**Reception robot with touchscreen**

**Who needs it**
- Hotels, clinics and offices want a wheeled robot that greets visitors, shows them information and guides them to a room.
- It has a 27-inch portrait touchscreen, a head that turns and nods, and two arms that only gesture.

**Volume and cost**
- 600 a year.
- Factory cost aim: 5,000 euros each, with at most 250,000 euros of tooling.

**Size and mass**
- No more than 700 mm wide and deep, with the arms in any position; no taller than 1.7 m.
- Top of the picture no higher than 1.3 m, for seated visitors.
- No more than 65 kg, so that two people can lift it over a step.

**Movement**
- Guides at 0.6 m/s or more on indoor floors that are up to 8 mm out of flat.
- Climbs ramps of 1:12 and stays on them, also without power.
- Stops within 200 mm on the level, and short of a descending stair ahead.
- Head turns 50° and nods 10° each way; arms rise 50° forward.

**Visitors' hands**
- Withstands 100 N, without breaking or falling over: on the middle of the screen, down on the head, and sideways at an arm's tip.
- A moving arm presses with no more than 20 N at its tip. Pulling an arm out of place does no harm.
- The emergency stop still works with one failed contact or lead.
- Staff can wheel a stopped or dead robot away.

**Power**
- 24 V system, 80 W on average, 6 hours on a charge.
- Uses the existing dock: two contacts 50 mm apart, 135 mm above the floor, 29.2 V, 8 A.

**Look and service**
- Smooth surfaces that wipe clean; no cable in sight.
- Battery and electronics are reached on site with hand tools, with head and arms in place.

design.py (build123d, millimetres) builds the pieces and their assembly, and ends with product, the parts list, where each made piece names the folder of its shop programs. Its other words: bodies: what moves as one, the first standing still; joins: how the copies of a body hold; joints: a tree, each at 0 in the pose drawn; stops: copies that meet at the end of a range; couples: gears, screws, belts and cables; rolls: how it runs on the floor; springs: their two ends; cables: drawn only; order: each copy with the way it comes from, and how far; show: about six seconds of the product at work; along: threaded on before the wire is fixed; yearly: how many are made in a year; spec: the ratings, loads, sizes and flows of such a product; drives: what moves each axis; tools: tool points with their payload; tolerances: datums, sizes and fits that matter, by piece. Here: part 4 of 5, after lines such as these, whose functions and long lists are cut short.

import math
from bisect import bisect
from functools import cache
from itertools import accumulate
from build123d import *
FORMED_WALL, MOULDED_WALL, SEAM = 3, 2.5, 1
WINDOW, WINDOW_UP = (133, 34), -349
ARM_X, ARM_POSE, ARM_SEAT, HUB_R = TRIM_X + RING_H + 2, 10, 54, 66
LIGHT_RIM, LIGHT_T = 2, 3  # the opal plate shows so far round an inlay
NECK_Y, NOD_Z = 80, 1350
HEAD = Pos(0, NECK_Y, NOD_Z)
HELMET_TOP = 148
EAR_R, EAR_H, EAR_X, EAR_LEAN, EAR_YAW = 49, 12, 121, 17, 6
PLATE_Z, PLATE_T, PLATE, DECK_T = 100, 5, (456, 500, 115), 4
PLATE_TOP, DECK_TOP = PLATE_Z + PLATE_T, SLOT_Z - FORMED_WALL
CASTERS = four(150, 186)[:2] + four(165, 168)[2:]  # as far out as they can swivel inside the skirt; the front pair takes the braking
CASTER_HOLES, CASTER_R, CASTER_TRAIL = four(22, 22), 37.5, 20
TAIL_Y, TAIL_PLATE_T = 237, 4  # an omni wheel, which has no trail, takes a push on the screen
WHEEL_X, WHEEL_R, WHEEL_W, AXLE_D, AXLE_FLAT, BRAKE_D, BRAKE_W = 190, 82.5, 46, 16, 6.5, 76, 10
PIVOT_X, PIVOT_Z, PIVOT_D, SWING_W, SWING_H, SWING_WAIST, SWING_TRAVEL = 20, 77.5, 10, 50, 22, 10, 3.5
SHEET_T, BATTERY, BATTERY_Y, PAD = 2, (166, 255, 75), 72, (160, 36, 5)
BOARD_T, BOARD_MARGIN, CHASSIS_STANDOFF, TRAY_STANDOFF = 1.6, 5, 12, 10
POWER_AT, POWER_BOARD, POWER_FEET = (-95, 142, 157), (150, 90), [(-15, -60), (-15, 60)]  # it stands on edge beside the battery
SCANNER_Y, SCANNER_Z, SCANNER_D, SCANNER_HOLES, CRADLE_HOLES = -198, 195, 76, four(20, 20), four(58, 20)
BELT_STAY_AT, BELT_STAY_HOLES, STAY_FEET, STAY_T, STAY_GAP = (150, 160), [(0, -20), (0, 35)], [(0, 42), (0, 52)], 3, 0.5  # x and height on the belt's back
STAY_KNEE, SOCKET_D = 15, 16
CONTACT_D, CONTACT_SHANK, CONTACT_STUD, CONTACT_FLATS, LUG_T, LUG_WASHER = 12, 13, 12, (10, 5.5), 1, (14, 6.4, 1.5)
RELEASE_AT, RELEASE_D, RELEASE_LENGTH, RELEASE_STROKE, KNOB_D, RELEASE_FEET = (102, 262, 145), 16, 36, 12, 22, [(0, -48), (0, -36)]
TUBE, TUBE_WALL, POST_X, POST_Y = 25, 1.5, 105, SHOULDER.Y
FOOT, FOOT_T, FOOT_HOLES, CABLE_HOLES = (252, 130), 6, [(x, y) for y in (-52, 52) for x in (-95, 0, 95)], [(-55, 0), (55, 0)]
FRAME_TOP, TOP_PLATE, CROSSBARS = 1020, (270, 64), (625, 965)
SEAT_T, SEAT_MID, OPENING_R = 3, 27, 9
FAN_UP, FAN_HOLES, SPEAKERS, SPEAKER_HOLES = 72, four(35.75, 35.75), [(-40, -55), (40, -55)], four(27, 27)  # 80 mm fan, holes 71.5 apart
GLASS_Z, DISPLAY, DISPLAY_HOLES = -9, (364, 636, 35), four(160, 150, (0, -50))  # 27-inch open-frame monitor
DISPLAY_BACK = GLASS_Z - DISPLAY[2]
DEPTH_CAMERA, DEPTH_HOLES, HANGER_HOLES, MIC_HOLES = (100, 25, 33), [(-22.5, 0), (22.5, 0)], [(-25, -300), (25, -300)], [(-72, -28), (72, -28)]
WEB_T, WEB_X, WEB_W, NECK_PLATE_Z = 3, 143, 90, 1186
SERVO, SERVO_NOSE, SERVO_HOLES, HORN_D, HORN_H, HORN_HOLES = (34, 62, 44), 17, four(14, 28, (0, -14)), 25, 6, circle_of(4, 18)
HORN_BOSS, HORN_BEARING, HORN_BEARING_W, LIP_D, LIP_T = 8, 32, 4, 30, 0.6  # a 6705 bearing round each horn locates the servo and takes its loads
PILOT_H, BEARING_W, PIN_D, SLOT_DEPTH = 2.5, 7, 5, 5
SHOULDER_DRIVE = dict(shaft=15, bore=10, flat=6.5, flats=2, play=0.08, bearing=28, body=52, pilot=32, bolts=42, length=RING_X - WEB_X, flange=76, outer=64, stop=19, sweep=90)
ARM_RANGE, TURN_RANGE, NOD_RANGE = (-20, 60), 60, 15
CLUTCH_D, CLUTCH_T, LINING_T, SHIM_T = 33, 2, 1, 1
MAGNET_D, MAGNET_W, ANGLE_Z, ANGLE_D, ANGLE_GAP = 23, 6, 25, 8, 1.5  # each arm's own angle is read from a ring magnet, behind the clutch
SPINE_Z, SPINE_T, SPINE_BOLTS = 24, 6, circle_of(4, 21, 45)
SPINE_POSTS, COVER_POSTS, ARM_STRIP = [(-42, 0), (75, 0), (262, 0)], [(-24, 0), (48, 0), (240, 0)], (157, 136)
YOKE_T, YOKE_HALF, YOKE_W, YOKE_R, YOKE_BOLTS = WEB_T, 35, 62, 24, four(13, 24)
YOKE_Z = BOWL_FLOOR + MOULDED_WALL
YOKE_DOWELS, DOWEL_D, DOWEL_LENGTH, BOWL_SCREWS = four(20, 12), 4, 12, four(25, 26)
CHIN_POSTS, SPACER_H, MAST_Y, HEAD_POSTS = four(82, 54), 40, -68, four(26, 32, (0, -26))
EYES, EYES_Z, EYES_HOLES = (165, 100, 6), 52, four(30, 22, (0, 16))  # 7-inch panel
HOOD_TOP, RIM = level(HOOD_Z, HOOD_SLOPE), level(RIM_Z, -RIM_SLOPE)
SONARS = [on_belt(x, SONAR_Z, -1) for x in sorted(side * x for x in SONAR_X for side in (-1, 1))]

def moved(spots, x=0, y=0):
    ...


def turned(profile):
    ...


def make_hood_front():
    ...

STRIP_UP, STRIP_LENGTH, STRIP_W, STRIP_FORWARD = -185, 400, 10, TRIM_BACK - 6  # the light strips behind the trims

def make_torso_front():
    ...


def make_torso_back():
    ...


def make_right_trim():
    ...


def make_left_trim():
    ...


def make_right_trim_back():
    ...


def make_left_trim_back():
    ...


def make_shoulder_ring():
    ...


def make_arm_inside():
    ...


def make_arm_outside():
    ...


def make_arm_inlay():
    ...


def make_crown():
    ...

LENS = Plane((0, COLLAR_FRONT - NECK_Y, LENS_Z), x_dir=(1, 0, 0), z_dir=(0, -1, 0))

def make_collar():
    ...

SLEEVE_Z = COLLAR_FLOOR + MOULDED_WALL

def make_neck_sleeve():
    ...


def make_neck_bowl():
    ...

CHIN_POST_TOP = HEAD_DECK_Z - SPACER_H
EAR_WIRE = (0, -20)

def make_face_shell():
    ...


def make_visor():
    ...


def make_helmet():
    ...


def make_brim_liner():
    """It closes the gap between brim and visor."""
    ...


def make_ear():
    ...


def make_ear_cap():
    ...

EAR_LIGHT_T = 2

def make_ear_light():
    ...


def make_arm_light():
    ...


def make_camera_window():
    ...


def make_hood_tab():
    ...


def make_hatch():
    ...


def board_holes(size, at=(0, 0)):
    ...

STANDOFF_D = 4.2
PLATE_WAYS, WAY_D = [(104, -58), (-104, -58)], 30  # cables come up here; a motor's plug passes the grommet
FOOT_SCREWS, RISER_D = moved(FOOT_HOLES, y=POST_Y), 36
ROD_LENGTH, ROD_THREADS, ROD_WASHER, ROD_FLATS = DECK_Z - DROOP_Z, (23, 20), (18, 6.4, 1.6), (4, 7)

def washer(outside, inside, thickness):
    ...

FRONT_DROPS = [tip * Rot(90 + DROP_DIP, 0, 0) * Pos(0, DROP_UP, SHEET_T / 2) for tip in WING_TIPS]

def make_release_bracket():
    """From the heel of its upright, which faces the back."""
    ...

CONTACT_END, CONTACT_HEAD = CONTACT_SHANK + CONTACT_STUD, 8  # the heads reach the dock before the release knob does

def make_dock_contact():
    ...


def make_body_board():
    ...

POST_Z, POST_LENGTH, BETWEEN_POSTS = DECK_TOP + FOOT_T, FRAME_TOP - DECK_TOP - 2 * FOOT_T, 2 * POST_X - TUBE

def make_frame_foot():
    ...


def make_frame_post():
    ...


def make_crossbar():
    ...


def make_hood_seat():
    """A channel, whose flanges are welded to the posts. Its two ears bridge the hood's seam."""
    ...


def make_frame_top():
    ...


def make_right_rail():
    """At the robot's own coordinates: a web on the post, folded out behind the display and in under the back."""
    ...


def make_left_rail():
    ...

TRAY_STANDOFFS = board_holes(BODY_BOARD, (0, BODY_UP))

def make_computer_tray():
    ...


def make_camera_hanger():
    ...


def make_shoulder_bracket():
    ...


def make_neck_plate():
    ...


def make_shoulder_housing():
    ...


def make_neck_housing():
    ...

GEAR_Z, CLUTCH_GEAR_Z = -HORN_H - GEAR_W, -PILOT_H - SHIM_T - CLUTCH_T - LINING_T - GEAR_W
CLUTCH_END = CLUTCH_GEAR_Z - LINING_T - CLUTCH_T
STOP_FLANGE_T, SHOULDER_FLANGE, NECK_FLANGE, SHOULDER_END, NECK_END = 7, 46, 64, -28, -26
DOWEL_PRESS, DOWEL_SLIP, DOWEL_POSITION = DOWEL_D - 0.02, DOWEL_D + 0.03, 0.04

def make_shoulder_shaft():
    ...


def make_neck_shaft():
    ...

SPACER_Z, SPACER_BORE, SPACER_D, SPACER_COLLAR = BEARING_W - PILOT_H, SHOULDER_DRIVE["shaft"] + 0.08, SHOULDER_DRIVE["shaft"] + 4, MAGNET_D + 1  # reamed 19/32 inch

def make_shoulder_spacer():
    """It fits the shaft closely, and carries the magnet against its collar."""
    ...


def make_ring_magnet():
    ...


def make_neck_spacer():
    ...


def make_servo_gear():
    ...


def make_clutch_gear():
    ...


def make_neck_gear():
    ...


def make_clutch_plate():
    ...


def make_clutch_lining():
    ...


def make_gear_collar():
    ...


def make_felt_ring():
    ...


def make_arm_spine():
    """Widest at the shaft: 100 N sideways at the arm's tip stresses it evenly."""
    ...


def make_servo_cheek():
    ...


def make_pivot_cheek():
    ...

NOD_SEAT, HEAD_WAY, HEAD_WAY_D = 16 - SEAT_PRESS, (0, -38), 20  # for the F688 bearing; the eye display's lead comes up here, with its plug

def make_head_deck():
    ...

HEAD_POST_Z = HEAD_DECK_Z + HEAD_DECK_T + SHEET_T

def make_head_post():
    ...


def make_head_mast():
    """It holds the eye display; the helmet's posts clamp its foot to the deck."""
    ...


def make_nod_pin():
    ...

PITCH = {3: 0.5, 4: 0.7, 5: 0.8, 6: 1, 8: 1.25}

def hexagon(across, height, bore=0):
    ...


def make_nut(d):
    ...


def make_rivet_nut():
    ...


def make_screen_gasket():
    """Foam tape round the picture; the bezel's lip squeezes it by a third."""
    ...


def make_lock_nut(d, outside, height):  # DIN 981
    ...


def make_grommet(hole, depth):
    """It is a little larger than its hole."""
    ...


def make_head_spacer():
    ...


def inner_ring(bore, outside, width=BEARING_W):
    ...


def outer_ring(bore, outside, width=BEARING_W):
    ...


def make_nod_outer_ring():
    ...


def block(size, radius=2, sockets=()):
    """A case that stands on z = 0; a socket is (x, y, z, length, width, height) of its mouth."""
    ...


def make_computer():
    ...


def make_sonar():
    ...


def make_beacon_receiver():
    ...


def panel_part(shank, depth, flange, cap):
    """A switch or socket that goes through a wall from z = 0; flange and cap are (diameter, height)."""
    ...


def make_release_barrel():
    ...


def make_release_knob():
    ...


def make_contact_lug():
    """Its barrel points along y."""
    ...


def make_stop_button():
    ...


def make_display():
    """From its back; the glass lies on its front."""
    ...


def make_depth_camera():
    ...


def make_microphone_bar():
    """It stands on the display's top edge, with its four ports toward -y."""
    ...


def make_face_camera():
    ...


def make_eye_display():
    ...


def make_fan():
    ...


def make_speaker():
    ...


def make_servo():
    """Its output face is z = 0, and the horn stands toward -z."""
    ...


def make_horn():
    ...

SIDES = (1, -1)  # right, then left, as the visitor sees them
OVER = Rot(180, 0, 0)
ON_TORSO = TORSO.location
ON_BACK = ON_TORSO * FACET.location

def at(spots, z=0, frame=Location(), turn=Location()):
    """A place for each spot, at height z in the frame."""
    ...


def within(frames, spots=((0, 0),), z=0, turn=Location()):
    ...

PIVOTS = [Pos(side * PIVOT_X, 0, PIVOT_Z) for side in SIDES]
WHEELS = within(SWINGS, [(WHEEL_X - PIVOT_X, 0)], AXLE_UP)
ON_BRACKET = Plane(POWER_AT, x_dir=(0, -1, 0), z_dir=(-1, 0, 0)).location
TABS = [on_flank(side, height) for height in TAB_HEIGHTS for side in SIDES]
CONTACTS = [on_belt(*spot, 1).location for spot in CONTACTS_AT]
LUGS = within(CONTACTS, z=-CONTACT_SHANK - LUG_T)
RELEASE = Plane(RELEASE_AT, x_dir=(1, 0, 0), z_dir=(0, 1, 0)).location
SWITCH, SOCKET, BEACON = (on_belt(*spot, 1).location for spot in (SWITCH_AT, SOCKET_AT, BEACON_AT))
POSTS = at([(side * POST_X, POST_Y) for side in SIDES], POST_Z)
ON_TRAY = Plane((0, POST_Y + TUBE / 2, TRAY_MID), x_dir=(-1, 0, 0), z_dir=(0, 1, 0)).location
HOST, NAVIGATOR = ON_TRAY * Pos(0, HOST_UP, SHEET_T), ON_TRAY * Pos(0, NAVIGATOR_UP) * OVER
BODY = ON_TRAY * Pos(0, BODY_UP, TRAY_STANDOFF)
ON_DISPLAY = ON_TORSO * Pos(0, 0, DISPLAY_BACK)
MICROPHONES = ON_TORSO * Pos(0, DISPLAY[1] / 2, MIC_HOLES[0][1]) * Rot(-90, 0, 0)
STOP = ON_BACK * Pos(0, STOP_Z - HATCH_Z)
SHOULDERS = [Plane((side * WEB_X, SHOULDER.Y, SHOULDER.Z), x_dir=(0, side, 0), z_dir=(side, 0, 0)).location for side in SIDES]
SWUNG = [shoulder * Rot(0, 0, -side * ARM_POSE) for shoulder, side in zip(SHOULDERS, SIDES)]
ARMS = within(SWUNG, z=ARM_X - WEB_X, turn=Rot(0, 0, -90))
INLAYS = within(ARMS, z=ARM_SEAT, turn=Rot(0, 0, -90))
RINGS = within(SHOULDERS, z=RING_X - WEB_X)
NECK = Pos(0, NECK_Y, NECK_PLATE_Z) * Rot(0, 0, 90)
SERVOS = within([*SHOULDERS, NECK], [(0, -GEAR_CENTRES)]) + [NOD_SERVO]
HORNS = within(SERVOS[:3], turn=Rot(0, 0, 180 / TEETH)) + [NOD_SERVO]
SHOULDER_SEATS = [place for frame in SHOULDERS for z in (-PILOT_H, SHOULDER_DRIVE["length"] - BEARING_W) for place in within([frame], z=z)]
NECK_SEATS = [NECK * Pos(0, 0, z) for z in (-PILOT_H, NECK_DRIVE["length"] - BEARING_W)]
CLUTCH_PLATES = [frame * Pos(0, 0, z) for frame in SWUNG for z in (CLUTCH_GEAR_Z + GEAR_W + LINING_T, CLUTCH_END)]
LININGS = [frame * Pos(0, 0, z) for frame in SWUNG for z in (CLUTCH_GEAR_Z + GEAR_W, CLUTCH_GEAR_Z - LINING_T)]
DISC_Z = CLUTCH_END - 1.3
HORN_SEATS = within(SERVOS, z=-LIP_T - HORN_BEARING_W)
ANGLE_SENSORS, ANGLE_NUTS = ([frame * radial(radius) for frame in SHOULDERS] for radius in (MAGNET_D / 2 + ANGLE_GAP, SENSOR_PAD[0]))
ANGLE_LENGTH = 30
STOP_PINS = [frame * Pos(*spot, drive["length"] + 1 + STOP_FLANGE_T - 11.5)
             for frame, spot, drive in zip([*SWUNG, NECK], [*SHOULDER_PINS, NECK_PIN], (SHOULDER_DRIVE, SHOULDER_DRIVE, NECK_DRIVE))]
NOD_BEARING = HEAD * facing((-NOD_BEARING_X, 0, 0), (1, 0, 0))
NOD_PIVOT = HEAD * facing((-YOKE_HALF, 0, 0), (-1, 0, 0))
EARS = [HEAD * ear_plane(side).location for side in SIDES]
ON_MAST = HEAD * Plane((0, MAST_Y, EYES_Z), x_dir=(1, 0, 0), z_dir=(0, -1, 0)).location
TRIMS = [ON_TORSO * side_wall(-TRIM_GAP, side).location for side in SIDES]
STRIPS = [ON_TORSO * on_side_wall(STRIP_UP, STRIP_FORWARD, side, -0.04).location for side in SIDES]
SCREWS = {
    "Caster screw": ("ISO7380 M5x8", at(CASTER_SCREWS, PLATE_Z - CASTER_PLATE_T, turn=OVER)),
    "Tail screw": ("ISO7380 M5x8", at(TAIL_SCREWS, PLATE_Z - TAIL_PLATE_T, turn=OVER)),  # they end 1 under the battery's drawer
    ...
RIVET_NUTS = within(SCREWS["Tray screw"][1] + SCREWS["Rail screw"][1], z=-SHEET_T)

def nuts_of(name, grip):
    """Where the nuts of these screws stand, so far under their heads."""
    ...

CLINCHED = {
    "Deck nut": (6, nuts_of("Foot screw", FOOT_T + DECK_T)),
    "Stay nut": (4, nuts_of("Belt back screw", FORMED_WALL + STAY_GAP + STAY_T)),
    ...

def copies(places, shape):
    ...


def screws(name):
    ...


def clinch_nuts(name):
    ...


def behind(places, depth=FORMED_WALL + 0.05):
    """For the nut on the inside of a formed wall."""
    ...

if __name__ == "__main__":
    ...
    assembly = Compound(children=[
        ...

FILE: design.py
        make_hood_front(),  # Hood front-1
        *copies(TABS, make_hood_tab()),  # Hood tab
        *copies([plane.location for plane in SONARS], make_sonar()),  # Ultrasonic sensor
        BEACON * make_beacon_receiver(),  # Dock receiver-1
        *copies(CONTACTS, make_dock_contact()),  # Dock contact
        *copies(behind(CONTACTS), hexagon(17, 3, CONTACT_D)),  # Contact panel nut
        *copies(LUGS, make_contact_lug()),  # Contact lug
        *copies(behind(LUGS, 0), washer(*LUG_WASHER)),  # Contact washer
        *copies(behind(LUGS, LUG_WASHER[2]), make_nut(6)),  # Contact nut
        Pos(*RELEASE_AT[:2], PLATE_TOP) * make_release_bracket(),  # Release bracket-1
        RELEASE * make_release_barrel(),  # Release barrel-1
        RELEASE * make_release_knob(),  # Release knob-1
        *copies(behind([RELEASE], STAY_T), hexagon(19, 3, RELEASE_D)),  # Release nut
        SWITCH * panel_part(19, 30, (22, 1.5), (15, 0.5)),  # Power switch-1
        *copies(behind([SWITCH]), hexagon(22, 3, 19)),  # Switch nut
        SOCKET * panel_part(SOCKET_D, 18, (19, 2), (15, 4)),  # Charging socket-1
        *copies(behind([SOCKET]), hexagon(19, 3, SOCKET_D)),  # Socket nut
        Pos(0, POST_Y, DECK_TOP) * make_frame_foot(),  # Frame foot-1
        *copies(POSTS, make_frame_post()),  # Frame post
        *copies([Pos(-BETWEEN_POSTS / 2, POST_Y, z) * Plane.YZ.location for z in CROSSBARS], make_crossbar()),  # Crossbar
        HOOD_TOP.offset(-FORMED_WALL - SEAT_T).location * make_hood_seat(),  # Hood seat-1
        Pos(0, POST_Y, FRAME_TOP - FOOT_T) * make_frame_top(),  # Frame top-1
        ON_TRAY * make_computer_tray(),  # Computer tray-1
        HOST * make_computer(),  # Host computer-1
        NAVIGATOR * make_computer(),  # Navigation computer-1
        *copies(at(TRAY_STANDOFFS, 0, ON_TRAY) + at(board_holes(POWER_BOARD), 0, ON_BRACKET), washer(STANDOFF_D, 3, TRAY_STANDOFF)),  # Tray standoff
        BODY * make_body_board(),  # Body board-1
        *copies(RIVET_NUTS, make_rivet_nut()),  # Rivet nut
        *copies(at(moved(CABLE_HOLES, y=POST_Y), POST_Z), make_grommet(RISER_D, FOOT_T - 0.5)),  # Foot grommet
        make_right_rail(),  # Right rail-1
        make_left_rail(),  # Left rail-1
        ON_DISPLAY * make_display(),  # Display-1
        ON_TORSO * Pos(0, 0, GLASS_Z - 3) * block((*DISPLAY[:2], 3), 4),  # Touch glass-1
        ON_TORSO * Pos(0, 0, GLASS_Z) * make_screen_gasket(),  # Screen gasket-1
        ON_DISPLAY * Pos(0, 0, -SHEET_T) * make_camera_hanger(),  # Camera hanger-1
        ON_DISPLAY * Pos(0, WINDOW_UP) * make_depth_camera(),  # Depth camera-1
        MICROPHONES * make_microphone_bar(),  # Microphone bar-1
        ON_TORSO * make_torso_front(),  # Torso front-1
        ON_TORSO * Pos(0, WINDOW_UP, -FORMED_WALL - 2.05) * make_camera_window(),  # Camera window-1
        *copies(STRIPS, block((STRIP_W, STRIP_LENGTH, 10))),  # Side light
        ON_TORSO * make_torso_back(),  # Torso back-1
        STOP * make_stop_button(),  # Stop button-1
        *copies(behind([STOP]), hexagon(27, 5, 22)),  # Stop button nut
        ON_BACK * make_hatch(),  # Hatch-1
        ON_BACK * Pos(0, FAN_UP) * OVER * make_fan(),  # Fan-1
        *copies(nuts_of("Fan screw", FORMED_WALL + 25), make_nut(4)),  # Fan nut
        *copies(at(SPEAKERS, 0, ON_BACK, OVER), make_speaker()),  # Speaker
        TRIMS[0] * make_right_trim(),  # Right trim-1
        TRIMS[1] * make_left_trim(),  # Left trim-1
        TRIMS[0] * make_right_trim_back(),  # Right trim back-1
        TRIMS[1] * make_left_trim_back(),  # Left trim back-1
        *copies([place * Rot(0, 0, 90 - 90 * side) for place, side in zip(RINGS, SIDES)], make_shoulder_ring()),  # Shoulder ring
        *copies(within(RINGS, z=MOULDED_WALL), make_felt_ring()),  # Felt ring
        *copies(SHOULDERS, make_shoulder_bracket()),  # Shoulder bracket
        *copies(SHOULDERS, make_shoulder_housing()),  # Shoulder housing
        *copies(SHOULDER_SEATS, outer_ring(15, 28)),  # Shoulder bearing outer ring
        *copies(SHOULDER_SEATS, inner_ring(15, 28)),  # Shoulder bearing inner ring
        *copies(within(SWUNG, z=SPACER_Z), make_shoulder_spacer()),  # Shoulder spacer
        *copies(within(SWUNG, z=ANGLE_Z - MAGNET_W / 2), make_ring_magnet()),  # Ring magnet
        *copies(ANGLE_SENSORS, turned([(0, 0), (ANGLE_D, 0, 0.6), (ANGLE_D, ANGLE_LENGTH, 0.6), (0, ANGLE_LENGTH)])),  # Angle sensor
        *copies(ANGLE_NUTS, hexagon(13, 4, ANGLE_D)),  # Sensor nut
        *copies(SWUNG, make_shoulder_shaft()),  # Shoulder shaft
        *copies(STOP_PINS, turned([(0, 0), (PIN_D, 0, 0.4), (PIN_D, 12, 0.4), (0, 12)])),  # Stop pin
        *copies(within(SWUNG, z=-PILOT_H - SHIM_T), washer(21, 15, SHIM_T)),  # Shim
        *copies(CLUTCH_PLATES, make_clutch_plate()),  # Clutch plate
        *copies(LININGS, make_clutch_lining()),  # Clutch lining
        *copies(within(SWUNG, z=CLUTCH_GEAR_Z), make_clutch_gear()),  # Clutch gear
        *copies(within(SWUNG, z=DISC_Z), turned([(16.3, 0), (18, 0), (31.5, 0.5), (31.5, 1.3), (30, 1.3), (16.3, 0.8)])),  # Disc spring
        *copies(within(SWUNG, z=DISC_Z - 5), make_lock_nut(15, 25, 5)),  # Clutch nut
        *copies(SERVOS, make_servo()),  # Servo
        *copies(HORNS, make_horn()),  # Servo horn
        *copies(HORN_SEATS, outer_ring(HORN_D, HORN_BEARING, HORN_BEARING_W)),  # Horn bearing outer ring
        *copies(HORN_SEATS, inner_ring(HORN_D, HORN_BEARING, HORN_BEARING_W)),  # Horn bearing inner ring
        *copies(within(HORNS[:3], z=GEAR_Z), make_servo_gear()),  # Servo gear
        *copies(ARMS, make_arm_inside()),  # Arm inside
        *copies(within(ARMS, z=SPINE_Z), make_arm_spine()),  # Arm spine
        *copies(within(ARMS, [(ARM_STRIP[0], 0)], SPINE_Z + SPINE_T), block((ARM_STRIP[1], 10, 2), 1)),  # Arm LED strip
        *copies(ARMS, make_arm_outside()),  # Arm outside
        *copies(INLAYS, make_arm_light()),  # Arm light plate
        *copies(within(INLAYS, z=LIGHT_T), make_arm_inlay()),  # Arm inlay
        Pos(0, NECK_Y, NECK_PLATE_Z - WEB_T) * make_neck_plate(),  # Neck plate-1
        NECK * make_neck_housing(),  # Neck housing-1
        *copies(NECK_SEATS, outer_ring(25, 37)),  # Neck bearing outer ring
        *copies(NECK_SEATS, inner_ring(25, 37)),  # Neck bearing inner ring
        NECK * Pos(0, 0, SPACER_Z) * make_neck_spacer(),  # Neck spacer-1
        NECK * make_neck_shaft(),  # Neck shaft-1
        NECK * Pos(0, 0, -HORN_H) * make_gear_collar(),  # Gear collar-1
        NECK * Pos(0, 0, GEAR_Z) * make_neck_gear(),  # Neck gear-1
        NECK * Pos(0, 0, GEAR_Z - 7) * make_lock_nut(25, 38, 7),  # Neck nut-1
        Pos(0, NECK_Y) * make_collar(),  # Collar-1
        Pos(0, NECK_Y) * LENS.location * make_face_camera(),  # Face camera-1
        Pos(0, NECK_Y, SLEEVE_Z) * make_neck_sleeve(),  # Neck sleeve-1
        HEAD * make_neck_bowl(),  # Neck bowl-1
        HEAD * make_servo_cheek(),  # Servo cheek-1
        HEAD * make_pivot_cheek(),  # Pivot cheek-1
        *copies(at(YOKE_DOWELS, YOKE_Z - DOWEL_LENGTH / 2, HEAD), turned([(0, 0), (DOWEL_D, 0, 0.4), (DOWEL_D, DOWEL_LENGTH, 0.4), (0, DOWEL_LENGTH)])),  # Yoke dowel
        NOD_PIVOT * make_nod_pin(),  # Nod pin-1
        *copies(behind([NOD_PIVOT], YOKE_T), make_nut(5)),  # Nod nut
        NOD_BEARING * washer(10.6, 8, 5),  # Nod bearing inner ring-1
        NOD_BEARING * make_nod_outer_ring(),  # Nod bearing outer ring-1
        HEAD * make_head_deck(),  # Head deck-1
        *copies(at(PLATE_WAYS, PLATE_TOP), make_grommet(WAY_D, PLATE_T)),  # Chassis grommet
        *copies(within(ARMS, z=SPINE_Z + SPINE_T), make_grommet(SHOULDER_DRIVE["bore"], SPINE_T - 0.5)),  # Arm grommet
        HEAD * Pos(*HEAD_WAY, HEAD_POST_Z) * make_grommet(HEAD_WAY_D, PLATE_T),  # Head grommet-1
        *copies(at(HEAD_POSTS, HEAD_POST_Z, HEAD), make_head_post()),  # Head post
        HEAD * make_head_mast(),  # Head mast-1
        ON_MAST * make_eye_display(),  # Eye display-1
        *copies(at(CHIN_POSTS, CHIN_POST_TOP, HEAD), make_head_spacer()),  # Head spacer
        *copies(at(CHIN_POSTS, CHIN_POST_TOP, HEAD), washer(4, 3, -4)),  # Insert
        HEAD * make_face_shell(),  # Face shell-1
        HEAD * make_visor(),  # Visor-1
        *copies(EARS, make_ear()),  # Ear
        *copies(within(EARS, [EAR_WIRE]), block((20, 20, 3), 9)),  # Ear LED
        *copies(within(EARS, z=EAR_H), make_ear_light()),  # Ear light plate
        *copies(within(EARS, z=EAR_H + EAR_LIGHT_T), make_ear_cap()),  # Ear cap
        HEAD * make_helmet(),  # Helmet-1
        HEAD * make_brim_liner(),  # Brim liner-1
        HEAD * Pos(0, 0, HELMET_TOP) * make_crown(),  # Crown-1
        *clinch_nuts("Deck nut"),  # Deck nut
        *clinch_nuts("Stay nut"),  # Stay nut
        *clinch_nuts("Bridge nut"),  # Bridge nut
        *clinch_nuts("Seat nut"),  # Seat nut
        *clinch_nuts("Tray nut"),  # Tray nut
        *clinch_nuts("Rail nut"),  # Rail nut
        *clinch_nuts("Bracket nut"),  # Bracket nut
        *screws("Caster screw"),  # Caster screw
        *screws("Tail screw"),  # Tail screw
        *screws("Fork screw"),  # Fork screw
        *screws("Axle screw"),  # Axle screw
        *screws("Button screw"),  # Button screw
        *screws("Battery screw"),  # Battery screw
        *screws("Drop sensor screw"),  # Drop sensor screw
        *screws("Bridge screw"),  # Bridge screw
        *screws("Unit screw"),  # Unit screw
        *screws("Board screw"),  # Board screw
        *screws("Skirt post screw"),  # Skirt post screw
        *screws("Pillar screw"),  # Pillar screw
        *screws("Scanner screw"),  # Scanner screw
        *screws("Cradle screw"),  # Cradle screw
        *screws("Belt screw"),  # Belt screw
        *screws("Stay screw"),  # Stay screw
        *screws("Belt back screw"),  # Belt back screw
        *screws("Foot screw"),  # Foot screw
        *screws("Hood screw"),  # Hood screw
        *screws("Computer screw"),  # Computer screw
        *screws("Tray screw"),  # Tray screw
        *screws("Rail screw"),  # Rail screw
        *screws("Display screw"),  # Display screw
        *screws("Camera screw"),  # Camera screw
        *screws("Microphone screw"),  # Microphone screw
        *screws("Housing screw"),  # Housing screw
        *screws("Servo screw"),  # Servo screw
        *screws("Gear screw"),  # Gear screw
        *screws("Bracket screw"),  # Bracket screw
        *screws("Neck plate screw"),  # Neck plate screw
        *screws("Side screw"),  # Side screw
        *screws("Back screw"),  # Back screw
        *screws("Hatch screw"),  # Hatch screw
        *screws("Fan screw"),  # Fan screw
        *screws("Speaker screw"),  # Speaker screw
        *screws("Ring screw"),  # Ring screw
        *screws("Collar screw"),  # Collar screw
        *screws("Mast screw"),  # Mast screw
        *screws("Head post screw"),  # Head post screw
        *screws("Horn screw"),  # Horn screw
        *screws("Nod screw"),  # Nod screw
        *screws("Spacer screw"),  # Spacer screw
        *screws("Yoke screw"),  # Yoke screw
        *screws("Helmet screw"),  # Helmet screw
        *screws("Spine screw"),  # Spine screw
        *screws("Shaft screw"),  # Shaft screw
        *screws("Arm screw"),  # Arm screw
        *screws("Magnet set screw"),  # Magnet set screw
        *screws("Bowl screw"),  # Bowl screw
        *screws("Brim screw"),  # Brim screw
    ])


# ---------------------------------------------------------------- the product
def named(name, *numbers):
    return [f"{name}-{k}" for k in numbers]


def run(name, count, batch=0):
    """So many copies of a piece: the first so many, or a later batch of them."""
    return named(name, *range(batch * count + 1, (batch + 1) * count + 1))


def each(names, number=1):
    return [f"{name}-{number}" for name in names.split(", ")]


def every(name):
    return run(name, len(SCREWS[name][1]))


def way_of(place, way=(0, 0, 1)):
    return [round(v, 5) for v in (place * Pos(*way)).position - place.position]


def put(names, way, travel=150):
    return {"put": [names] if isinstance(names, str) else names, "from": list(way), "travel": travel}


def drive_in(name, count=None, batch=0, travel=40):
    """Screws go in along their own axes."""
    places = SCREWS[name][1]
    count = count or len(places)
    return [put(f"{name}-{k + 1}", way_of(places[k]), travel) for k in range(batch * count, (batch + 1) * count)]


def clinched(name, side=0):
    """The copies of a clinch nut with their places: all, or those on one side."""
    return [(f"{name}-{k}", place) for k, place in enumerate(CLINCHED[name][1], 1) if side * place.position.X >= 0]


def press_in(name, side=0):
    return [put(copy, way_of(place), 6) for copy, place in clinched(name, side)]


def group(name, first, *steps):
    return {"group": name, "steps": [{"put": first if isinstance(first, list) else [first]}, *steps]}


def made(material, finish, **more):
    return {"material": material, "finish": finish, **more}


def bought(name, finish=None, grams=None, threads=(), **more):
    return {"bought": name, **({"finish": finish} if finish else {}), **({"grams": grams} if grams else {}), **({"threads": list(threads)} if threads else {}), **more}


def thread(d, start, end, male=False, pitch=None):
    return {"male": male, "d": d, "pitch": pitch or PITCH[d], "from": list(start), "to": list(end)}


def tapped(d, spots, z0, z1):
    return [thread(d, (*spot, z0), (*spot, z1)) for spot in spots]


def dowel_holes(spots, z):
    return {"features": [{"at": [*spot, z], "position": DOWEL_POSITION} for spot in spots]}


WHITE, SILVER, DARK, ZINC, ALU, BLACK, OPAL = "#f6f6f3 paint", "#c3c7ca paint", "dark grey paint", "zinc steel", "aluminium", "black plastic", "#b9c8ff plastic"
STEEL, SHEET, TURNING, BAR_ALU, SHEET_ALU, ACETAL = "mild steel S235", "steel DC01", "free-cutting steel 11SMnPb30", "aluminium 6061-T6", "aluminium 5052-H32", "acetal (POM)"
MADE = {
    "Skirt": made("ABS", SILVER), "Belt front": made("ABS", WHITE), "Belt back": made("ABS", WHITE), "Hood": made("ABS", WHITE), "Torso front": made("ABS", WHITE), "Torso back": made("ABS", WHITE),
    "Hood front": made("ABS", WHITE), "Hood tab": made("ABS", "white plastic"), "Hatch": made("ABS", WHITE), "Right trim": made("ABS", SILVER), "Left trim": made("ABS", SILVER), "Shoulder ring": made("ABS", SILVER),
    "Camera window": made("acrylic", BLACK), "Collar": made("ABS", SILVER), "Neck sleeve": made("ABS", SILVER), "Neck bowl": made("ABS", BLACK),
    "Face shell": made("ABS", WHITE), "Visor": made("PC", "#0b0d12 plastic"), "Helmet": made("ABS", WHITE, inside=BLACK), "Crown": made("ABS", SILVER),
    "Ear": made("ABS", SILVER), "Ear light plate": made("acrylic", OPAL), "Ear cap": made("ABS", "#8f9795 plastic"),
    "Arm inside": made("ABS", WHITE), "Arm outside": made("ABS", WHITE), "Arm light plate": made("acrylic", OPAL), "Arm inlay": made("ABS", "#8f9795 paint"),
    "Chassis plate": made(STEEL, DARK), "Deck": made(STEEL, DARK), "Pillar": made(TURNING, ZINC), "Skirt post": made(BAR_ALU, ALU),
    "Pivot fork": made(STEEL, ZINC), "Swing arm": made(BAR_ALU, ALU), "Axle cap": made(STEEL, ZINC), "Pivot pin": made("stainless steel 303", "stainless steel"),
    "Spring rod": made(TURNING, ZINC, threads=[thread(6, (0, 0, z), (0, 0, z + way * length), True) for z, way, length in zip((0, ROD_LENGTH), (-1, 1), ROD_THREADS)]),
    "Wheel spring": made("spring steel", "blackened steel"), "Droop stop": made("rubber", "black rubber"),
    "Battery tray": made(SHEET_ALU, ALU), "Battery strap": made(SHEET_ALU, ALU), "Tray button": made(BAR_ALU, ALU), "Battery pad": made("foam", "dark grey rubber"), "Scanner cradle": made(SHEET, DARK),
    "Sensor bridge": made(SHEET_ALU, ALU), "Power bracket": made(SHEET_ALU, ALU),
    "Dock contact": made("brass C360", "nickel", threads=[thread(CONTACT_D, (0, 0, -2), (0, 0, -CONTACT_SHANK), True, 1), thread(6, (0, 0, -CONTACT_SHANK), (0, 0, -CONTACT_END), True)]),
    "Power board": made("FR4", "green"), "Chassis board": made("FR4", "green"), "Body board": made("FR4", "green"),
    "Frame foot": made(STEEL, DARK), "Frame post": made(STEEL, DARK), "Crossbar": made(STEEL, DARK), "Hood seat": made(STEEL, DARK), "Frame top": made(STEEL, DARK),
    "Right rail": made(SHEET_ALU, ALU), "Left rail": made(SHEET_ALU, ALU), "Computer tray": made(SHEET_ALU, ALU), "Camera hanger": made(SHEET, DARK), "Belt stay": made(STEEL, ZINC),
    "Shoulder bracket": made("structural steel S355", ZINC), "Shoulder housing": made(BAR_ALU, ALU), "Shoulder spacer": made(BAR_ALU, ALU),
    "Shoulder shaft": made("steel C45", "blackened steel", threads=[thread(15, (0, 0, SHOULDER_END), (0, 0, CLUTCH_END + 0.5), True, 1)]),
    "Clutch plate": made("stainless steel 304", "stainless steel"), "Clutch lining": made("phenolic laminate", "brown plastic"), "Clutch gear": made(ACETAL, "white plastic"),
    "Servo gear": made(ACETAL, "white plastic"), "Felt ring": made("felt", "grey felt"), "Arm spine": made(BAR_ALU, ALU),
    "Neck plate": made(STEEL, ZINC), "Neck housing": made(BAR_ALU, ALU), "Neck spacer": made(BAR_ALU, ALU), "Gear collar": made(BAR_ALU, ALU), "Neck gear": made(BAR_ALU, ALU),
    "Neck shaft": made("steel C45", "blackened steel", threads=[thread(25, (0, 0, NECK_END), (0, 0, GEAR_Z + 1), True, 1.5)]),
    "Servo cheek": made(SHEET_ALU, ALU), "Pivot cheek": made(SHEET_ALU, ALU), "Nod pin": made("stainless steel 303", "stainless steel"), "Head deck": made(SHEET_ALU, ALU), "Head mast": made(SHEET_ALU, ALU),
    "Head post": made(BAR_ALU, ALU), "Spring guide": made(ACETAL, "white plastic"), "Release bracket": made(STEEL, ZINC),
    "Right trim back": made("ABS", SILVER), "Left trim back": made("ABS", SILVER), "Brim liner": made("ABS", BLACK),
}
CASTER, HUB_MOTOR = "swivel castor 75 mm, polyurethane tread, plate 60 x 60", "hub servomotor 6.5 inch 24 V 150 W with Hall sensors, 1024-line encoder and 4 N m spring brake with release lever"

TAIL_CASTER, RELEASE_PULL = "rigid castor with 75 mm omni wheel, polyurethane rollers, plate 60 x 60 x 4", "twist-lock pull knob M16x1 with two Bowden cables and a switch, 1 NC, 24 V 3 A"
BUS_SERVO, MONITOR = "bus servo 12 V 25 W, 273:1 steel gears, 12-bit absolute sensor", "open-frame touch display 27 inch 12 V 25 W"
BOUGHT = {
    "Caster plate": bought(CASTER, ZINC, 110), "Caster fork": bought(CASTER, ZINC, 150), "Caster wheel": bought(CASTER, "grey rubber", 110),
    "Tail fork": bought(TAIL_CASTER, ZINC, 195), "Tail wheel": bought(TAIL_CASTER, "grey rubber", 130),
    "Release barrel": bought(RELEASE_PULL, "nickel", 60, [thread(RELEASE_D, (0, 0, 0), (0, 0, -RELEASE_LENGTH), True, 1)]), "Release knob": bought(RELEASE_PULL, BLACK, 15),
    "Release nut": bought("panel nut M16x1", "nickel", 2, [thread(RELEASE_D, (0, 0, 0), (0, 0, 3), pitch=1)]),
    "Hub motor stator": bought(HUB_MOTOR, "steel", 1600), "Hub motor rotor": bought(HUB_MOTOR, "black paint", 1250), "Tyre": bought(HUB_MOTOR, "black rubber", 380),
    "Pivot bush": bought("flanged polymer bush 10 x 12 x 11", "grey plastic", 1, material=ACETAL), "Pivot clip": bought("DIN6799 8"),
    "Bump stop": bought("polyurethane buffer 18 x 7.75 x 20", "#c9a227 rubber", 5, material="rubber"),
    "Rod nut": bought("ISO7040 M6"), "Rod washer": bought("large washer DIN 9021, 6.4 x 18 x 1.6", ZINC, 3), "Contact nut": bought("ISO7040 M6"), "Fan nut": bought("ISO10511 M4"), "Nod nut": bought("ISO7040 M5"), "Insert": bought("INSERT M3x4"),
    "Contact panel nut": bought("panel nut M12x1", "nickel", 3, [thread(CONTACT_D, (0, 0, 0), (0, 0, 3), pitch=1)]), "Contact lug": bought("tinned ring lug M6 for 1.5 mm2", "nickel", 2, material="copper"),
    "Contact washer": bought("conical washer DIN 6796, 6.4 x 14 x 1.5", ZINC, 1), "Yoke dowel": bought(f"ISO2338 {DOWEL_D}x{DOWEL_LENGTH}"),
    "Strap stud": bought("STUD M5x12"), "Strap nut": bought("ISO7040 M5"),
    **{f"{place} grommet": bought(f"slit rubber grommet for a {hole} mm hole", "black rubber", 1, material="rubber") for place, hole in (("Chassis", WAY_D), ("Foot", RISER_D), ("Head", HEAD_WAY_D), ("Arm", SHOULDER_DRIVE["bore"]))},
    **{name: bought(f"CLINCH M{d}") for name, (d, places) in CLINCHED.items()},
    "Rivet nut": bought("steel rivet nut M5, 7 x 12, thin head", ZINC, 2, tapped(5, [(0, 0)], -4, -12)),
    "Chassis standoff": bought(f"STANDOFF M3x{CHASSIS_STANDOFF}"), "Tray standoff": bought(f"STANDOFF M3x{TRAY_STANDOFF}"),
    "Stop pin": bought("hardened dowel pin ISO 8734, 5 m6 x 12", "steel", 2, material="bearing steel 100Cr6"),
    "Screen gasket": bought("self-adhesive EPDM foam tape 6 x 3", "black rubber", 5, material="foam"),
    "Battery": bought("LiFePO4 battery 24 V 20 Ah with protection board and thermistor", "#1f4fa3 plastic", 4900),
    "Motor driver": bought("dual hub servomotor driver 24 V 2 x 15 A with stop input and brake outputs, RS-485", "black paint", 450),
    "Converter": bought("DC-DC converter 24 V to 12 V 15 A", ALU, 300),
    "Drop sensor": bought("time-of-flight drop sensor 5 V 0.1 W, 3 degree beam", BLACK, 6), "Ultrasonic sensor": bought("ultrasonic sensor pair 5 V 0.1 W in rubber sleeves", BLACK, 10),
    "Dock receiver": bought("infrared dock receiver 5 V 0.05 W, three eyes", BLACK, 8),
    "Laser scanner": bought("laser scanner 25 m 5 V 2.5 W", BLACK, 190, tapped(3, SCANNER_HOLES, 0, 6)),
    "Power switch": bought("latching push switch 19 mm 24 V 5 A", "stainless steel", 20, [thread(19, (0, 0, 0), (0, 0, -14), True, 1)]),
    "Switch nut": bought("panel nut M19x1", "nickel", 3, [thread(19, (0, 0, 0), (0, 0, 3), pitch=1)]),
    "Charging socket": bought("charging socket GX16, two poles, 30 V 10 A", "nickel", 12, [thread(SOCKET_D, (0, 0, 0), (0, 0, -10), True, 1)]),
    "Socket nut": bought("panel nut M16x1", "nickel", 2, [thread(SOCKET_D, (0, 0, 0), (0, 0, 3), pitch=1)]),
    "Stop button": bought("emergency stop button 22 mm, 4 NC, 24 V 3 A", "#d0201a plastic", 45, [thread(22, (0, 0, 0), (0, 0, -14), True, 1.5)]),
    "Stop button nut": bought("panel nut M22x1.5", BLACK, 3, [thread(22, (0, 0, 0), (0, 0, 5), pitch=1.5)]),
    "Host computer": bought("Android host computer 12 V 10 W with amplifier and wireless links", "black paint", 480),
    "Navigation computer": bought("navigation computer 12 V 12 W with inertial sensor", ALU, 520),
    "Display": bought(MONITOR, "dark grey paint", 3900, tapped(4, DISPLAY_HOLES + HANGER_HOLES, 0, 8)
                      + [thread(3, (x, DISPLAY[1] / 2, z - DISPLAY_BACK), (x, DISPLAY[1] / 2 - 7, z - DISPLAY_BACK)) for x, z in MIC_HOLES]),
    "Touch glass": bought(MONITOR, "#141c30 plastic", 1700),
    "Depth camera": bought("depth camera USB 5 V 2.5 W", BLACK, 90, tapped(3, DEPTH_HOLES, 0, 6)),
    "Face camera": bought("camera module 2 megapixel USB 5 V 1 W, 9 mm barrel", BLACK, 4), "Microphone bar": bought("four-microphone array USB 5 V 1 W", BLACK, 45),
    "Eye display": bought("display 7 inch USB-C 5 V 2.5 W", "#141c30 plastic", 170, tapped(3, EYES_HOLES, 0, 4.5)),
    "Fan": bought("fan 80 mm 12 V 1.5 W", BLACK, 75, material="PBT-GF30"), "Speaker": bought("boxed speaker 4 ohm 5 W", BLACK, 110, material="ABS"),
    "Side light": bought("LED strip in opal silicone 12 V 2 W", OPAL, 35), "Arm LED strip": bought("LED strip 12 V 1 W, self-adhesive", "white plastic", 3),
    "Ear LED": bought("LED module 12 V 0.3 W, self-adhesive", "white plastic", 2),
    "Servo": bought(BUS_SERVO, "black paint", 205, tapped(3, SERVO_HOLES, 0, 7)), "Servo horn": bought(BUS_SERVO, ALU, 10, tapped(3, HORN_HOLES, -HORN_H, -0.1)),
    "Shoulder bearing outer ring": bought("BEARING 6902"), "Shoulder bearing inner ring": bought("BEARING 6902"),
    "Neck bearing outer ring": bought("BEARING 6805"), "Neck bearing inner ring": bought("BEARING 6805"),
    "Horn bearing outer ring": bought("ball bearing 6705 25 x 32 x 4", "steel", 4), "Horn bearing inner ring": bought("ball bearing 6705 25 x 32 x 4", "steel", 3),
    "Ring magnet": bought("bonded ring magnet 23 x 19.1 x 6 with a D bore, magnetised across, along its flat", "blackened steel", 5),
    "Angle sensor": bought("linear Hall sensor 3.3 V 0.02 W in an M8x1 barrel", "nickel", 8, [thread(ANGLE_D, (0, 0, 0), (0, 0, ANGLE_LENGTH), True, 1)]),
    "Sensor nut": bought("thin nut M8x1", "nickel", 3, [thread(ANGLE_D, (0, 0, 0), (0, 0, 4), pitch=1)]),
    "Nod bearing outer ring": bought("flanged ball bearing F688ZZ 8 x 16 x 5", "steel", 3), "Nod bearing inner ring": bought("flanged ball bearing F688ZZ 8 x 16 x 5", "steel", 1),
    "Shim": bought("shim washer DIN 988 15 x 21 x 1", "steel", 1), "Disc spring": bought("disc spring DIN 2093 C 31.5 x 16.3 x 0.8", "blackened steel", 4),
    "Clutch nut": bought("self-locking shaft nut M15x1", "steel", 10, [thread(15, (0, 0, 0), (0, 0, 5), pitch=1)]),
    "Neck nut": bought("self-locking shaft nut M25x1.5", "steel", 28, [thread(25, (0, 0, 0), (0, 0, 7), pitch=1.5)]),
    "Head spacer": bought("hexagon spacer M3 x 40, male-female", "brass", 8, [thread(3, (0, 0, 0), (0, 0, -6), True), thread(3, (0, 0, SPACER_H), (0, 0, SPACER_H - 8))]),
    **{name: bought(standard) for name, (standard, places) in SCREWS.items()},
}

HANDS = ("right", "left")
ABOVE, BELOW, FRONT, BACK = (0, 0, 1), (0, 0, -1), (0, -1, 0), (0, 1, 0)
TO_VISITOR, FROM_VISITOR, UP_THE_HOOD = way_of(ON_TORSO), way_of(ON_TORSO, BELOW), way_of(HOOD_TOP.location, BACK)
BODIES, JOINTS, COUPLES, DRIVES, JOINS = {"base": []}, [], [], [], []


def hinge(name, on, moves, members, point, axis, **more):
    BODIES[moves] = members
    JOINTS.append({"name": name, "type": "hinge", "on": on, "moves": moves, "at": list(point), "axis": list(axis), **more})


def join(how, *pairs):
    JOINS.extend([a, b, how] for a, b in pairs)


def pinion(name, joint, k, wheel, axis):
    hinge(name, "base", name, [*each("Servo horn, Horn bearing inner ring, Servo gear", k), *run("Gear screw", 4, k - 1)], SERVOS[k - 1].position, axis)
    COUPLES.append({"follows": name, "drive": joint, "ratio": -1, "between": [f"Servo gear-{k}", wheel]})


def servo_drive(joint, k, plate, speed):
    """The servo would stall at 8 N m; its current limit is set to 4, for the acetal gears and for fingers."""
    DRIVES.append({"joint": joint, "by": each("Servo, Servo horn", k), "rated": 2.7, "peak": 4, "speed": speed, "brake": False})
    join("press", (f"Horn bearing outer ring-{k}", plate), each("Horn bearing inner ring, Servo horn", k))


for k, hand in enumerate(HANDS, 1):
    hinge(f"{hand} suspension", "base", f"{hand} swing arm", [*each("Swing arm, Hub motor stator, Axle cap", k), *run("Pivot bush", 2, k - 1), *run("Axle screw", 4, k - 1)],
          PIVOTS[k - 1].position, (0, -SIDES[k - 1], 0), range=[-SWING_TRAVEL, SWING_TRAVEL])
    hinge(f"{hand} wheel", f"{hand} swing arm", f"{hand} wheel", each("Hub motor rotor, Tyre", k), WHEELS[k - 1].position, (1, 0, 0))
    DRIVES.append({"joint": f"{hand} wheel", "by": each("Hub motor stator, Hub motor rotor", k), "rated": 4, "peak": 10, "speed": round(math.degrees(700 / WHEEL_R)), "brake": True})
    hinge(f"{hand} shoulder", "base", f"{hand} arm",
          [*each("Shoulder shaft, Shoulder spacer, Ring magnet, Magnet set screw, Stop pin, Shim, Clutch gear, Disc spring, Clutch nut, Arm inside, Arm spine, Arm grommet, Arm LED strip, Arm outside, Arm light plate, Arm inlay", k),
           *(name for piece, count in (("Shoulder bearing inner ring", 2), ("Clutch plate", 2), ("Clutch lining", 2), ("Spine screw", 3), ("Shaft screw", 4), ("Arm screw", 3)) for name in run(piece, count, k - 1))],
          SHOULDERS[k - 1].position, (-1, 0, 0), range=[limit - ARM_POSE for limit in ARM_RANGE])
    pinion(f"{hand} shoulder pinion", f"{hand} shoulder", k, f"Clutch gear-{k}", (-1, 0, 0))
    servo_drive(f"{hand} shoulder", k, f"Shoulder bracket-{k}", 45)
    join("press", *((bush, f"Swing arm-{k}") for bush in run("Pivot bush", 2, k - 1)), each("Stop pin, Shoulder shaft", k), each("Bump stop, Spring rod", k),
         each("Droop stop, Spring rod", k), each("Arm grommet, Arm spine", k),
         *((ring, f"Shoulder housing-{k}") for ring in run("Shoulder bearing outer ring", 2, k - 1)))
    join("snap", each("Pivot clip, Pivot pin", k))
    join("weld", *((f"Frame post-{k}", piece) for piece in each("Frame foot, Frame top, Hood seat") + run("Crossbar", 2)))  # MIG fillets
    join("crimp", *((nut, f"{tube}-{k}") for tube, batch in (("Crossbar", k - 1), ("Frame post", k + 1)) for nut in run("Rivet nut", 2, batch)))
    join("press", (f"Foot grommet-{k}", "Frame foot-1"), *((copy, sheet) for name, sheet in (("Stay nut", f"Belt stay-{k}"), ("Rail nut", f"{hand.title()} rail-1"), ("Bracket nut", f"Shoulder bracket-{k}"))
                                                           for copy, place in clinched(name, SIDES[k - 1])))
    join("glue", (f"{hand.title()} trim-1", "Torso front-1"))  # in a jig that takes the shell's rim and the trim's bore
    join("glue", (f"{hand.title()} trim back-1", f"Shoulder ring-{k}"))
    join("glue", each("Arm light plate, Arm outside", k))  # it covers screws: tape that peels off
    join("glue", each("Arm outside, Arm inside", k))  # an arm's halves are solvent bonded in their lap, which is left bare of paint
    join("glue", each("Ring magnet, Shoulder spacer", k))  # two-part epoxy on the degreased seat; the magnet's play is the bond line
    join("glue", each("Felt ring, Shoulder ring", k), each("Arm LED strip, Arm spine", k), each("Arm inlay, Arm light plate", k),
         (f"Ear-{k}", "Face shell-1"), (f"Ear LED-{k}", "Face shell-1"), each("Ear light plate, Ear", k), each("Ear cap, Ear light plate", k),
         (f"Side light-{k}", "Torso front-1"))
for k, (x, y) in enumerate(CASTERS, 1):
    hinge(f"caster swivel {k}", "base", f"caster fork {k}", [f"Caster fork-{k}"], (x, y, PLATE_Z), ABOVE)
    hinge(f"caster wheel {k}", f"caster fork {k}", f"caster wheel {k}", [f"Caster wheel-{k}"], (x, y + CASTER_TRAIL, CASTER_R), (1, 0, 0))
hinge("tail wheel", "base", "tail wheel", ["Tail wheel-1"], (0, TAIL_Y, CASTER_R), (1, 0, 0))
hinge("brake release", "base", "release knob", ["Release knob-1"], RELEASE.position, BACK, type="slide", range=[0, RELEASE_STROKE], holds_by=each("Release knob, Release barrel"))
hinge("head turn", "base", "neck", [*each("Neck shaft, Neck spacer, Gear collar, Neck gear, Neck nut, Neck bowl, Servo cheek, Pivot cheek, Nod pin, Nod screw, Nod nut, Nod bearing inner ring"), "Stop pin-3", *each("Servo, Horn bearing outer ring", 4),
                                    *run("Neck bearing inner ring", 2), *run("Servo screw", 4, 3), *every("Yoke screw"), *run("Yoke dowel", 4), *every("Bowl screw")],
      NECK.position, ABOVE, range=[-TURN_RANGE, TURN_RANGE])
pinion("neck pinion", "head turn", 3, "Neck gear-1", ABOVE)
servo_drive("head turn", 3, "Neck plate-1", 60)
hinge("head nod", "neck", "head", [*each("Head deck, Head grommet, Head mast, Eye display, Nod bearing outer ring, Face shell, Visor, Helmet, Brim liner, Crown"), *each("Servo horn, Horn bearing inner ring", 4), *run("Head spacer", 4), *run("Insert", 4),
                                   *(name for k in (1, 2) for name in each("Ear, Ear LED, Ear light plate, Ear cap", k)),
                                   *run("Head post", 4), *every("Head post screw"), *every("Mast screw"), *every("Horn screw"), *every("Spacer screw"), *every("Helmet screw"), *every("Brim screw")],
      HEAD.position, (1, 0, 0), range=[-NOD_RANGE, NOD_RANGE])
servo_drive("head nod", 4, "Servo cheek-1", 40)
join("press", *((pin, "Neck shaft-1") for pin in ["Stop pin-3", *run("Yoke dowel", 4)]))
join("press", each("Nod bearing outer ring, Head deck"), each("Head grommet, Head deck"), each("Head grommet, Head mast"), *((ring, "Neck housing-1") for ring in run("Neck bearing outer ring", 2)),
     *((name, "Chassis plate-1") for name in run("Chassis standoff", 4) + run("Chassis grommet", 2)), *((name, "Computer tray-1") for name in run("Tray standoff", 4)),
     *((name, "Power bracket-1") for name in run("Tray standoff", 4, 1)), *((name, "Battery tray-1") for name in run("Strap stud", 2)),
     *((copy, sheet) for name, sheet in (("Deck nut", "Deck-1"), ("Bridge nut", "Sensor bridge-1"), ("Seat nut", "Hood seat-1"), ("Tray nut", "Computer tray-1")) for copy, place in clinched(name)))
join("press", *((name, "Face shell-1") for name in run("Insert", 4)))  # knurled inserts, melted in with a hot tip
join("glue", each("Crown, Helmet"))  # tape that peels off, over the helmet's screws
# Each half of the hood carries two tabs, which only slide under the other half and keep the flanks flush.
join("glue", *((tab, half) for batch, half in enumerate(each("Hood front, Hood")) for tab in run("Hood tab", 2, batch)))
join("glue", each("Camera window, Torso front"), each("Visor, Face shell"), each("Screen gasket, Touch glass"), each("Face camera, Collar"), each("Dock receiver, Belt back"),
     *((name, "Belt front-1") for name in run("Ultrasonic sensor", 6)), *((pad, "Battery tray-1") for pad in run("Battery pad", 2)), ("Battery pad-3", "Battery strap-1"))


def swing_arm_steps(k):
    return [group(f"swing arm {k}", f"Swing arm-{k}", put(f"Pivot bush-{2 * k - 1}", BACK, 20), put(f"Pivot bush-{2 * k}", FRONT, 20),
                  put(each("Hub motor stator, Hub motor rotor, Tyre", k), ABOVE, 120), put(f"Axle cap-{k}", ABOVE, 60), *drive_in("Axle screw", 4, k - 1)),
            put(f"@swing arm {k}", BELOW, 200), put(f"Pivot pin-{k}", FRONT, 70), put(f"Pivot clip-{k}", BELOW, 25)]


def servo_steps(k):
    return [put(each("Horn bearing outer ring, Horn bearing inner ring", k), way_of(SERVOS[k - 1], BELOW), 20), put(each("Servo, Servo horn", k), way_of(SERVOS[k - 1]), 20), *drive_in("Servo screw", 4, k - 1)]


def drive_steps(k, name, frame, fixed, turning, spacer, behind_plate, clocking=(), dowels=()):
    """A servo drive is built on the bench: servo and housing, bearings and shaft, then gears and nut."""
    out, back = way_of(frame), way_of(frame, BELOW)
    rings = [each(f"{name} bearing outer ring, {name} bearing inner ring", n) for n in fixed]
    return [*servo_steps(k), put(f"{name} housing-{turning}", out, 60), *drive_in("Housing screw", 4, k - 1),
            put(rings[0], back, 40), put(spacer, out, 90), put(rings[1], out, 20),
            group(f"shaft {k}", f"{name} shaft-{turning}", put([f"Stop pin-{k}", *dowels], out, 60)), put(f"@shaft {k}", out, 120), *clocking,
            *(put(piece, back, 50) for piece in behind_plate), put(f"Servo gear-{k}", back, 50), *drive_in("Gear screw", 4, k - 1)]


def shoulder_steps(k):
    clutch = [f"Shim-{k}", f"Clutch plate-{2 * k - 1}", f"Clutch lining-{2 * k - 1}", f"Clutch gear-{k}", f"Clutch lining-{2 * k}", f"Clutch plate-{2 * k}", f"Disc spring-{k}", f"Clutch nut-{k}"]
    frame = SHOULDERS[k - 1]
    return [group(f"shoulder {k}", f"Shoulder bracket-{k}", *press_in("Bracket nut", SIDES[k - 1]), group(f"spacer {k}", f"Shoulder spacer-{k}", put(f"Ring magnet-{k}", way_of(frame, BELOW), 30)),
                  *drive_steps(k, "Shoulder", frame, (2 * k - 1, 2 * k), k, f"@spacer {k}", clutch, drive_in("Magnet set screw", 1, k - 1)),
                  put(f"Angle sensor-{k}", ABOVE, 30), put(f"Sensor nut-{k}", ABOVE, 30)),
            put(f"@shoulder {k}", ABOVE, 50), *drive_in("Bracket screw", 2, k - 1)]


def arm_steps(k):
    out = (SIDES[k - 1], 0, 0)
    return [group(f"ring {k}", f"{HANDS[k - 1].title()} trim back-1", put(f"Shoulder ring-{k}", out, 20)), put(f"@ring {k}", out, 80), *drive_in("Ring screw", 4, k - 1), put(f"Felt ring-{k}", out, 60),
            group(f"arm {k}", f"Arm inside-{k}", put(f"Arm spine-{k}", out, 30), *drive_in("Spine screw", 3, k - 1), put(each("Arm LED strip, Arm grommet", k), out, 30),
                  put(f"Arm outside-{k}", out, 60), *drive_in("Arm screw", 3, k - 1)),
            put(f"@arm {k}", out, 60), *drive_in("Shaft screw", 4, k - 1),
            put(f"Arm light plate-{k}", out, 20), put(f"Arm inlay-{k}", out, 20)]


def through_wall(place, part, nut):
    return [put(part, way_of(place), 60), put(nut, way_of(place, BELOW), 50)]


ORDER = [
    group("frame", "Frame foot-1", put(run("Frame post", 2), ABOVE, 30), put("Hood seat-1", FRONT, 200), put(run("Crossbar", 2), FRONT, 40), put("Frame top-1", ABOVE, 30),
          *press_in("Seat nut"), *(put(f"Rivet nut-{n}", way_of(place), 15) for n, place in enumerate(RIVET_NUTS, 1)), put(run("Foot grommet", 2), ABOVE, 20)),
    {"put": ["Chassis plate-1"]}, put(run("Chassis standoff", 4), BELOW, 20), put(run("Chassis grommet", 2), ABOVE, 20),
    *(put(each("Caster plate, Caster fork, Caster wheel", k), BELOW, 20) for k in range(1, 5)), *drive_in("Caster screw", travel=20),
    put(each("Tail fork, Tail wheel"), BELOW, 20), *drive_in("Tail screw", travel=20),
    put("Pivot fork-1", BELOW, 20), *drive_in("Fork screw"), *swing_arm_steps(1), *swing_arm_steps(2),
    *(group(f"stay {k}", f"Belt stay-{k}", *press_in("Stay nut", side)) for k, side in enumerate(SIDES, 1)), put("@stay 1", ABOVE, 20), put("@stay 2", ABOVE, 20),
    put("Release bracket-1", ABOVE, 20), *drive_in("Stay screw"), *through_wall(RELEASE, each("Release barrel, Release knob"), "Release nut-1"),
    put(run("Tray button", 2), ABOVE, 20), *drive_in("Button screw"), put(run("Drop sensor", 2, 1), BELOW, 30), *drive_in("Drop sensor screw", 4, 1),
    group("power bracket", "Power bracket-1", put(run("Tray standoff", 4, 1), (1, 0, 0), 20)), put("@power bracket", ABOVE, 20),
    put(each("Motor driver, Converter, Chassis board"), ABOVE, 60), *drive_in("Unit screw"), put("Power board-1", (-1, 0, 0), 10), *drive_in("Board screw", 8, travel=20),
    put(run("Skirt post", 4), BELOW, 30), *drive_in("Skirt post screw", 4), put(run("Pillar", 4), ABOVE, 30), *drive_in("Pillar screw", 4),
    # The chassis stands on a trestle with its wheels hanging 12 degrees low: the deck goes on over free springs, and the lower rod nuts draw them up.
    put(run("Wheel spring", 2), ABOVE, 30),
    group("scanner", "Scanner cradle-1", put("Laser scanner-1", ABOVE, 30), *drive_in("Scanner screw")),
    group("deck", "Deck-1", *press_in("Deck nut"), put("@scanner", BELOW, 50), *drive_in("Cradle screw"),
          put(run("Spring rod", 2), BELOW, 30), put(run("Rod nut", 2), ABOVE, 30), put(run("Spring guide", 2), BELOW, 170), put(run("Bump stop", 2), BELOW, 90)),
    put("@deck", ABOVE, 170), *drive_in("Pillar screw", 4, 1), put(run("Droop stop", 2), BELOW, 40), put(run("Rod washer", 2), BELOW, 40), put(run("Rod nut", 2, 1), BELOW, 40),
    put("Skirt-1", BELOW, 120), *drive_in("Skirt post screw", 4, 1),
    group("bridge", "Sensor bridge-1", *press_in("Bridge nut"), *(put(f"Drop sensor-{k}", way_of(place), 20) for k, place in enumerate(FRONT_DROPS, 1)), *drive_in("Drop sensor screw", 4)),
    put("@bridge", ABOVE, 30), *drive_in("Bridge screw"),
    *(group(half.lower(), f"{half}-1", *(put(f"Hood tab-{k}", way_of(TABS[k - 1]), 20) for k in tabs)) for half, tabs in (("Hood front", (1, 2)), ("Hood", (3, 4)))),
    group("belt front", "Belt front-1", *(put(f"Ultrasonic sensor-{k}", list(-plane.z_dir), 20) for k, plane in enumerate(SONARS, 1))),
    group("belt back", "Belt back-1", put("Dock receiver-1", way_of(BEACON, BELOW), 20),
          *(step for k, place in enumerate(CONTACTS, 1) for step in through_wall(place, f"Dock contact-{k}", f"Contact panel nut-{k}")),
          *(put(copy, way_of(place, BELOW), 30) for k, place in enumerate(CONTACTS, 1) for copy in each("Contact lug, Contact washer, Contact nut", k)),
          *through_wall(SWITCH, "Power switch-1", "Switch nut-1"), *through_wall(SOCKET, "Charging socket-1", "Socket nut-1")),
    put("@frame", ABOVE, 50), *drive_in("Foot screw"),
    *shoulder_steps(1), *shoulder_steps(2),
    group("neck", "Neck plate-1", *drive_steps(3, "Neck", NECK, (1, 2), 1, "Neck spacer-1", each("Gear collar, Neck gear, Neck nut"), dowels=run("Yoke dowel", 4))),
    put("@neck", ABOVE, 60), *drive_in("Neck plate screw"),
    *(step for hand, side in zip(HANDS, SIDES) for step in (group(f"{hand} rail", f"{hand.title()} rail-1", *press_in("Rail nut", side)), put(f"@{hand} rail", (side, 0, 0), 100))), *drive_in("Rail screw"),
    group("collar", "Collar-1", put("Face camera-1", FRONT, 30)), put("@collar", ABOVE, 80), put("Neck sleeve-1", ABOVE, 50), *drive_in("Collar screw"),
    group("head frame", "Head deck-1", put(each("Nod bearing outer ring, Nod bearing inner ring"), (-1, 0, 0), 20), put("Nod pin-1", (1, 0, 0), 20), put("Head mast-1", ABOVE, 20), put("Head grommet-1", ABOVE, 20),
          put("Eye display-1", FRONT, 20), *drive_in("Mast screw", travel=20), put(run("Head post", 4), ABOVE, 20), *drive_in("Head post screw", travel=12)),
    group("face", "Face shell-1", put(run("Insert", 4), ABOVE, 100), put(run("Head spacer", 4), ABOVE, 100), put("Visor-1", ABOVE, 100),
          *(put(f"{piece}-{k}", way_of(place), 30) for k, place in enumerate(EARS, 1) for piece in ("Ear LED", "Ear", "Ear light plate", "Ear cap"))),
    group("head", "Servo cheek-1", *servo_steps(4), {"put": ["@head frame"], "path": [[3, 0, 0], [0, 0, 100]]},
          *drive_in("Horn screw"), put("Pivot cheek-1", BELOW, 100), put("Nod nut-1", BACK, 90), *drive_in("Nod screw"),
          put("Neck bowl-1", BELOW, 90), *drive_in("Bowl screw"), put("@face", BELOW, 220), *drive_in("Spacer screw")),
    group("helmet", "Helmet-1", put("Brim liner-1", BELOW, 120), *drive_in("Brim screw")),
    put("@head", ABOVE, 80), *drive_in("Yoke screw", travel=260), put("@helmet", ABOVE, 170), *drive_in("Helmet screw"), put("Crown-1", ABOVE, 20), *arm_steps(1), *arm_steps(2),
    # What a service visit takes off goes on last, with head and arms in place.
    {"put": ["@belt front"], "path": [[0, 0, 6], [0, -330, 0]]}, put("@hood", UP_THE_HOOD, 330), *drive_in("Hood screw", 4),
    *drive_in("Belt screw"), put("@hood front", FRONT, 330), *drive_in("Hood screw", 2, 2),
    group("display", each("Display, Touch glass"), put("Screen gasket-1", TO_VISITOR, 20), put("Camera hanger-1", FROM_VISITOR, 20), *drive_in("Display screw", 2), put("Depth camera-1", TO_VISITOR, 50), *drive_in("Camera screw"),
          put("Microphone bar-1", way_of(MICROPHONES), 20), *drive_in("Microphone screw")),
    put("@display", TO_VISITOR, 100), *drive_in("Display screw", 2, 1), *drive_in("Display screw", 2, 2),
    group("front", "Torso front-1", put("Camera window-1", FROM_VISITOR, 150), *(put(f"Side light-{k}", way_of(place), 20) for k, place in enumerate(STRIPS, 1)),
          *(put(f"{hand.title()} trim-1", way_of(place), 30) for hand, place in zip(HANDS, TRIMS))),
    put("@front", TO_VISITOR, 260), *drive_in("Side screw"),
    group("computers", "Computer tray-1", *press_in("Tray nut"), put(run("Tray standoff", 4), FRONT, 20), put("Host computer-1", BACK, 20), put("Navigation computer-1", FRONT, 20), *drive_in("Computer screw"),
          put("Body board-1", BACK, 20), *drive_in("Board screw", 4, 2)),
    put("@computers", BACK, 160), *drive_in("Tray screw"),
    group("back", "Torso back-1", *through_wall(STOP, "Stop button-1", "Stop button nut-1")), put("@back", UP_THE_HOOD, 260), *drive_in("Back screw"),
    group("hatch", "Hatch-1", put(["Fan-1", *run("Speaker", 2)], FRONT, 20), *drive_in("Fan screw"), put(run("Fan nut", 4), FRONT, 20), *drive_in("Speaker screw")),
    put("@hatch", BACK, 50), *drive_in("Hatch screw"),
    group("strap", "Battery strap-1", put("Battery pad-3", BELOW, 90)),
    group("battery", "Battery tray-1", put(run("Strap stud", 2), BELOW, 20), put(run("Battery pad", 2), ABOVE, 40), put("Battery-1", ABOVE, 40), put("@strap", ABOVE, 100), put(run("Strap nut", 2), ABOVE, 20)),
    {"put": ["@battery"], "path": [[0, 25, 0], [0, 0, 4], [0, 360, 0]]}, *drive_in("Battery screw"), put("@belt back", BACK, 280), *drive_in("Belt back screw"),
]


def on(frame, x=0, y=0, z=0):
    return (frame * Pos(x, y, z)).position


def lead(frame, spot, *heights):
    """Points over one spot of a board or a unit's face."""
    return [on(frame, *spot, z) for z in heights]
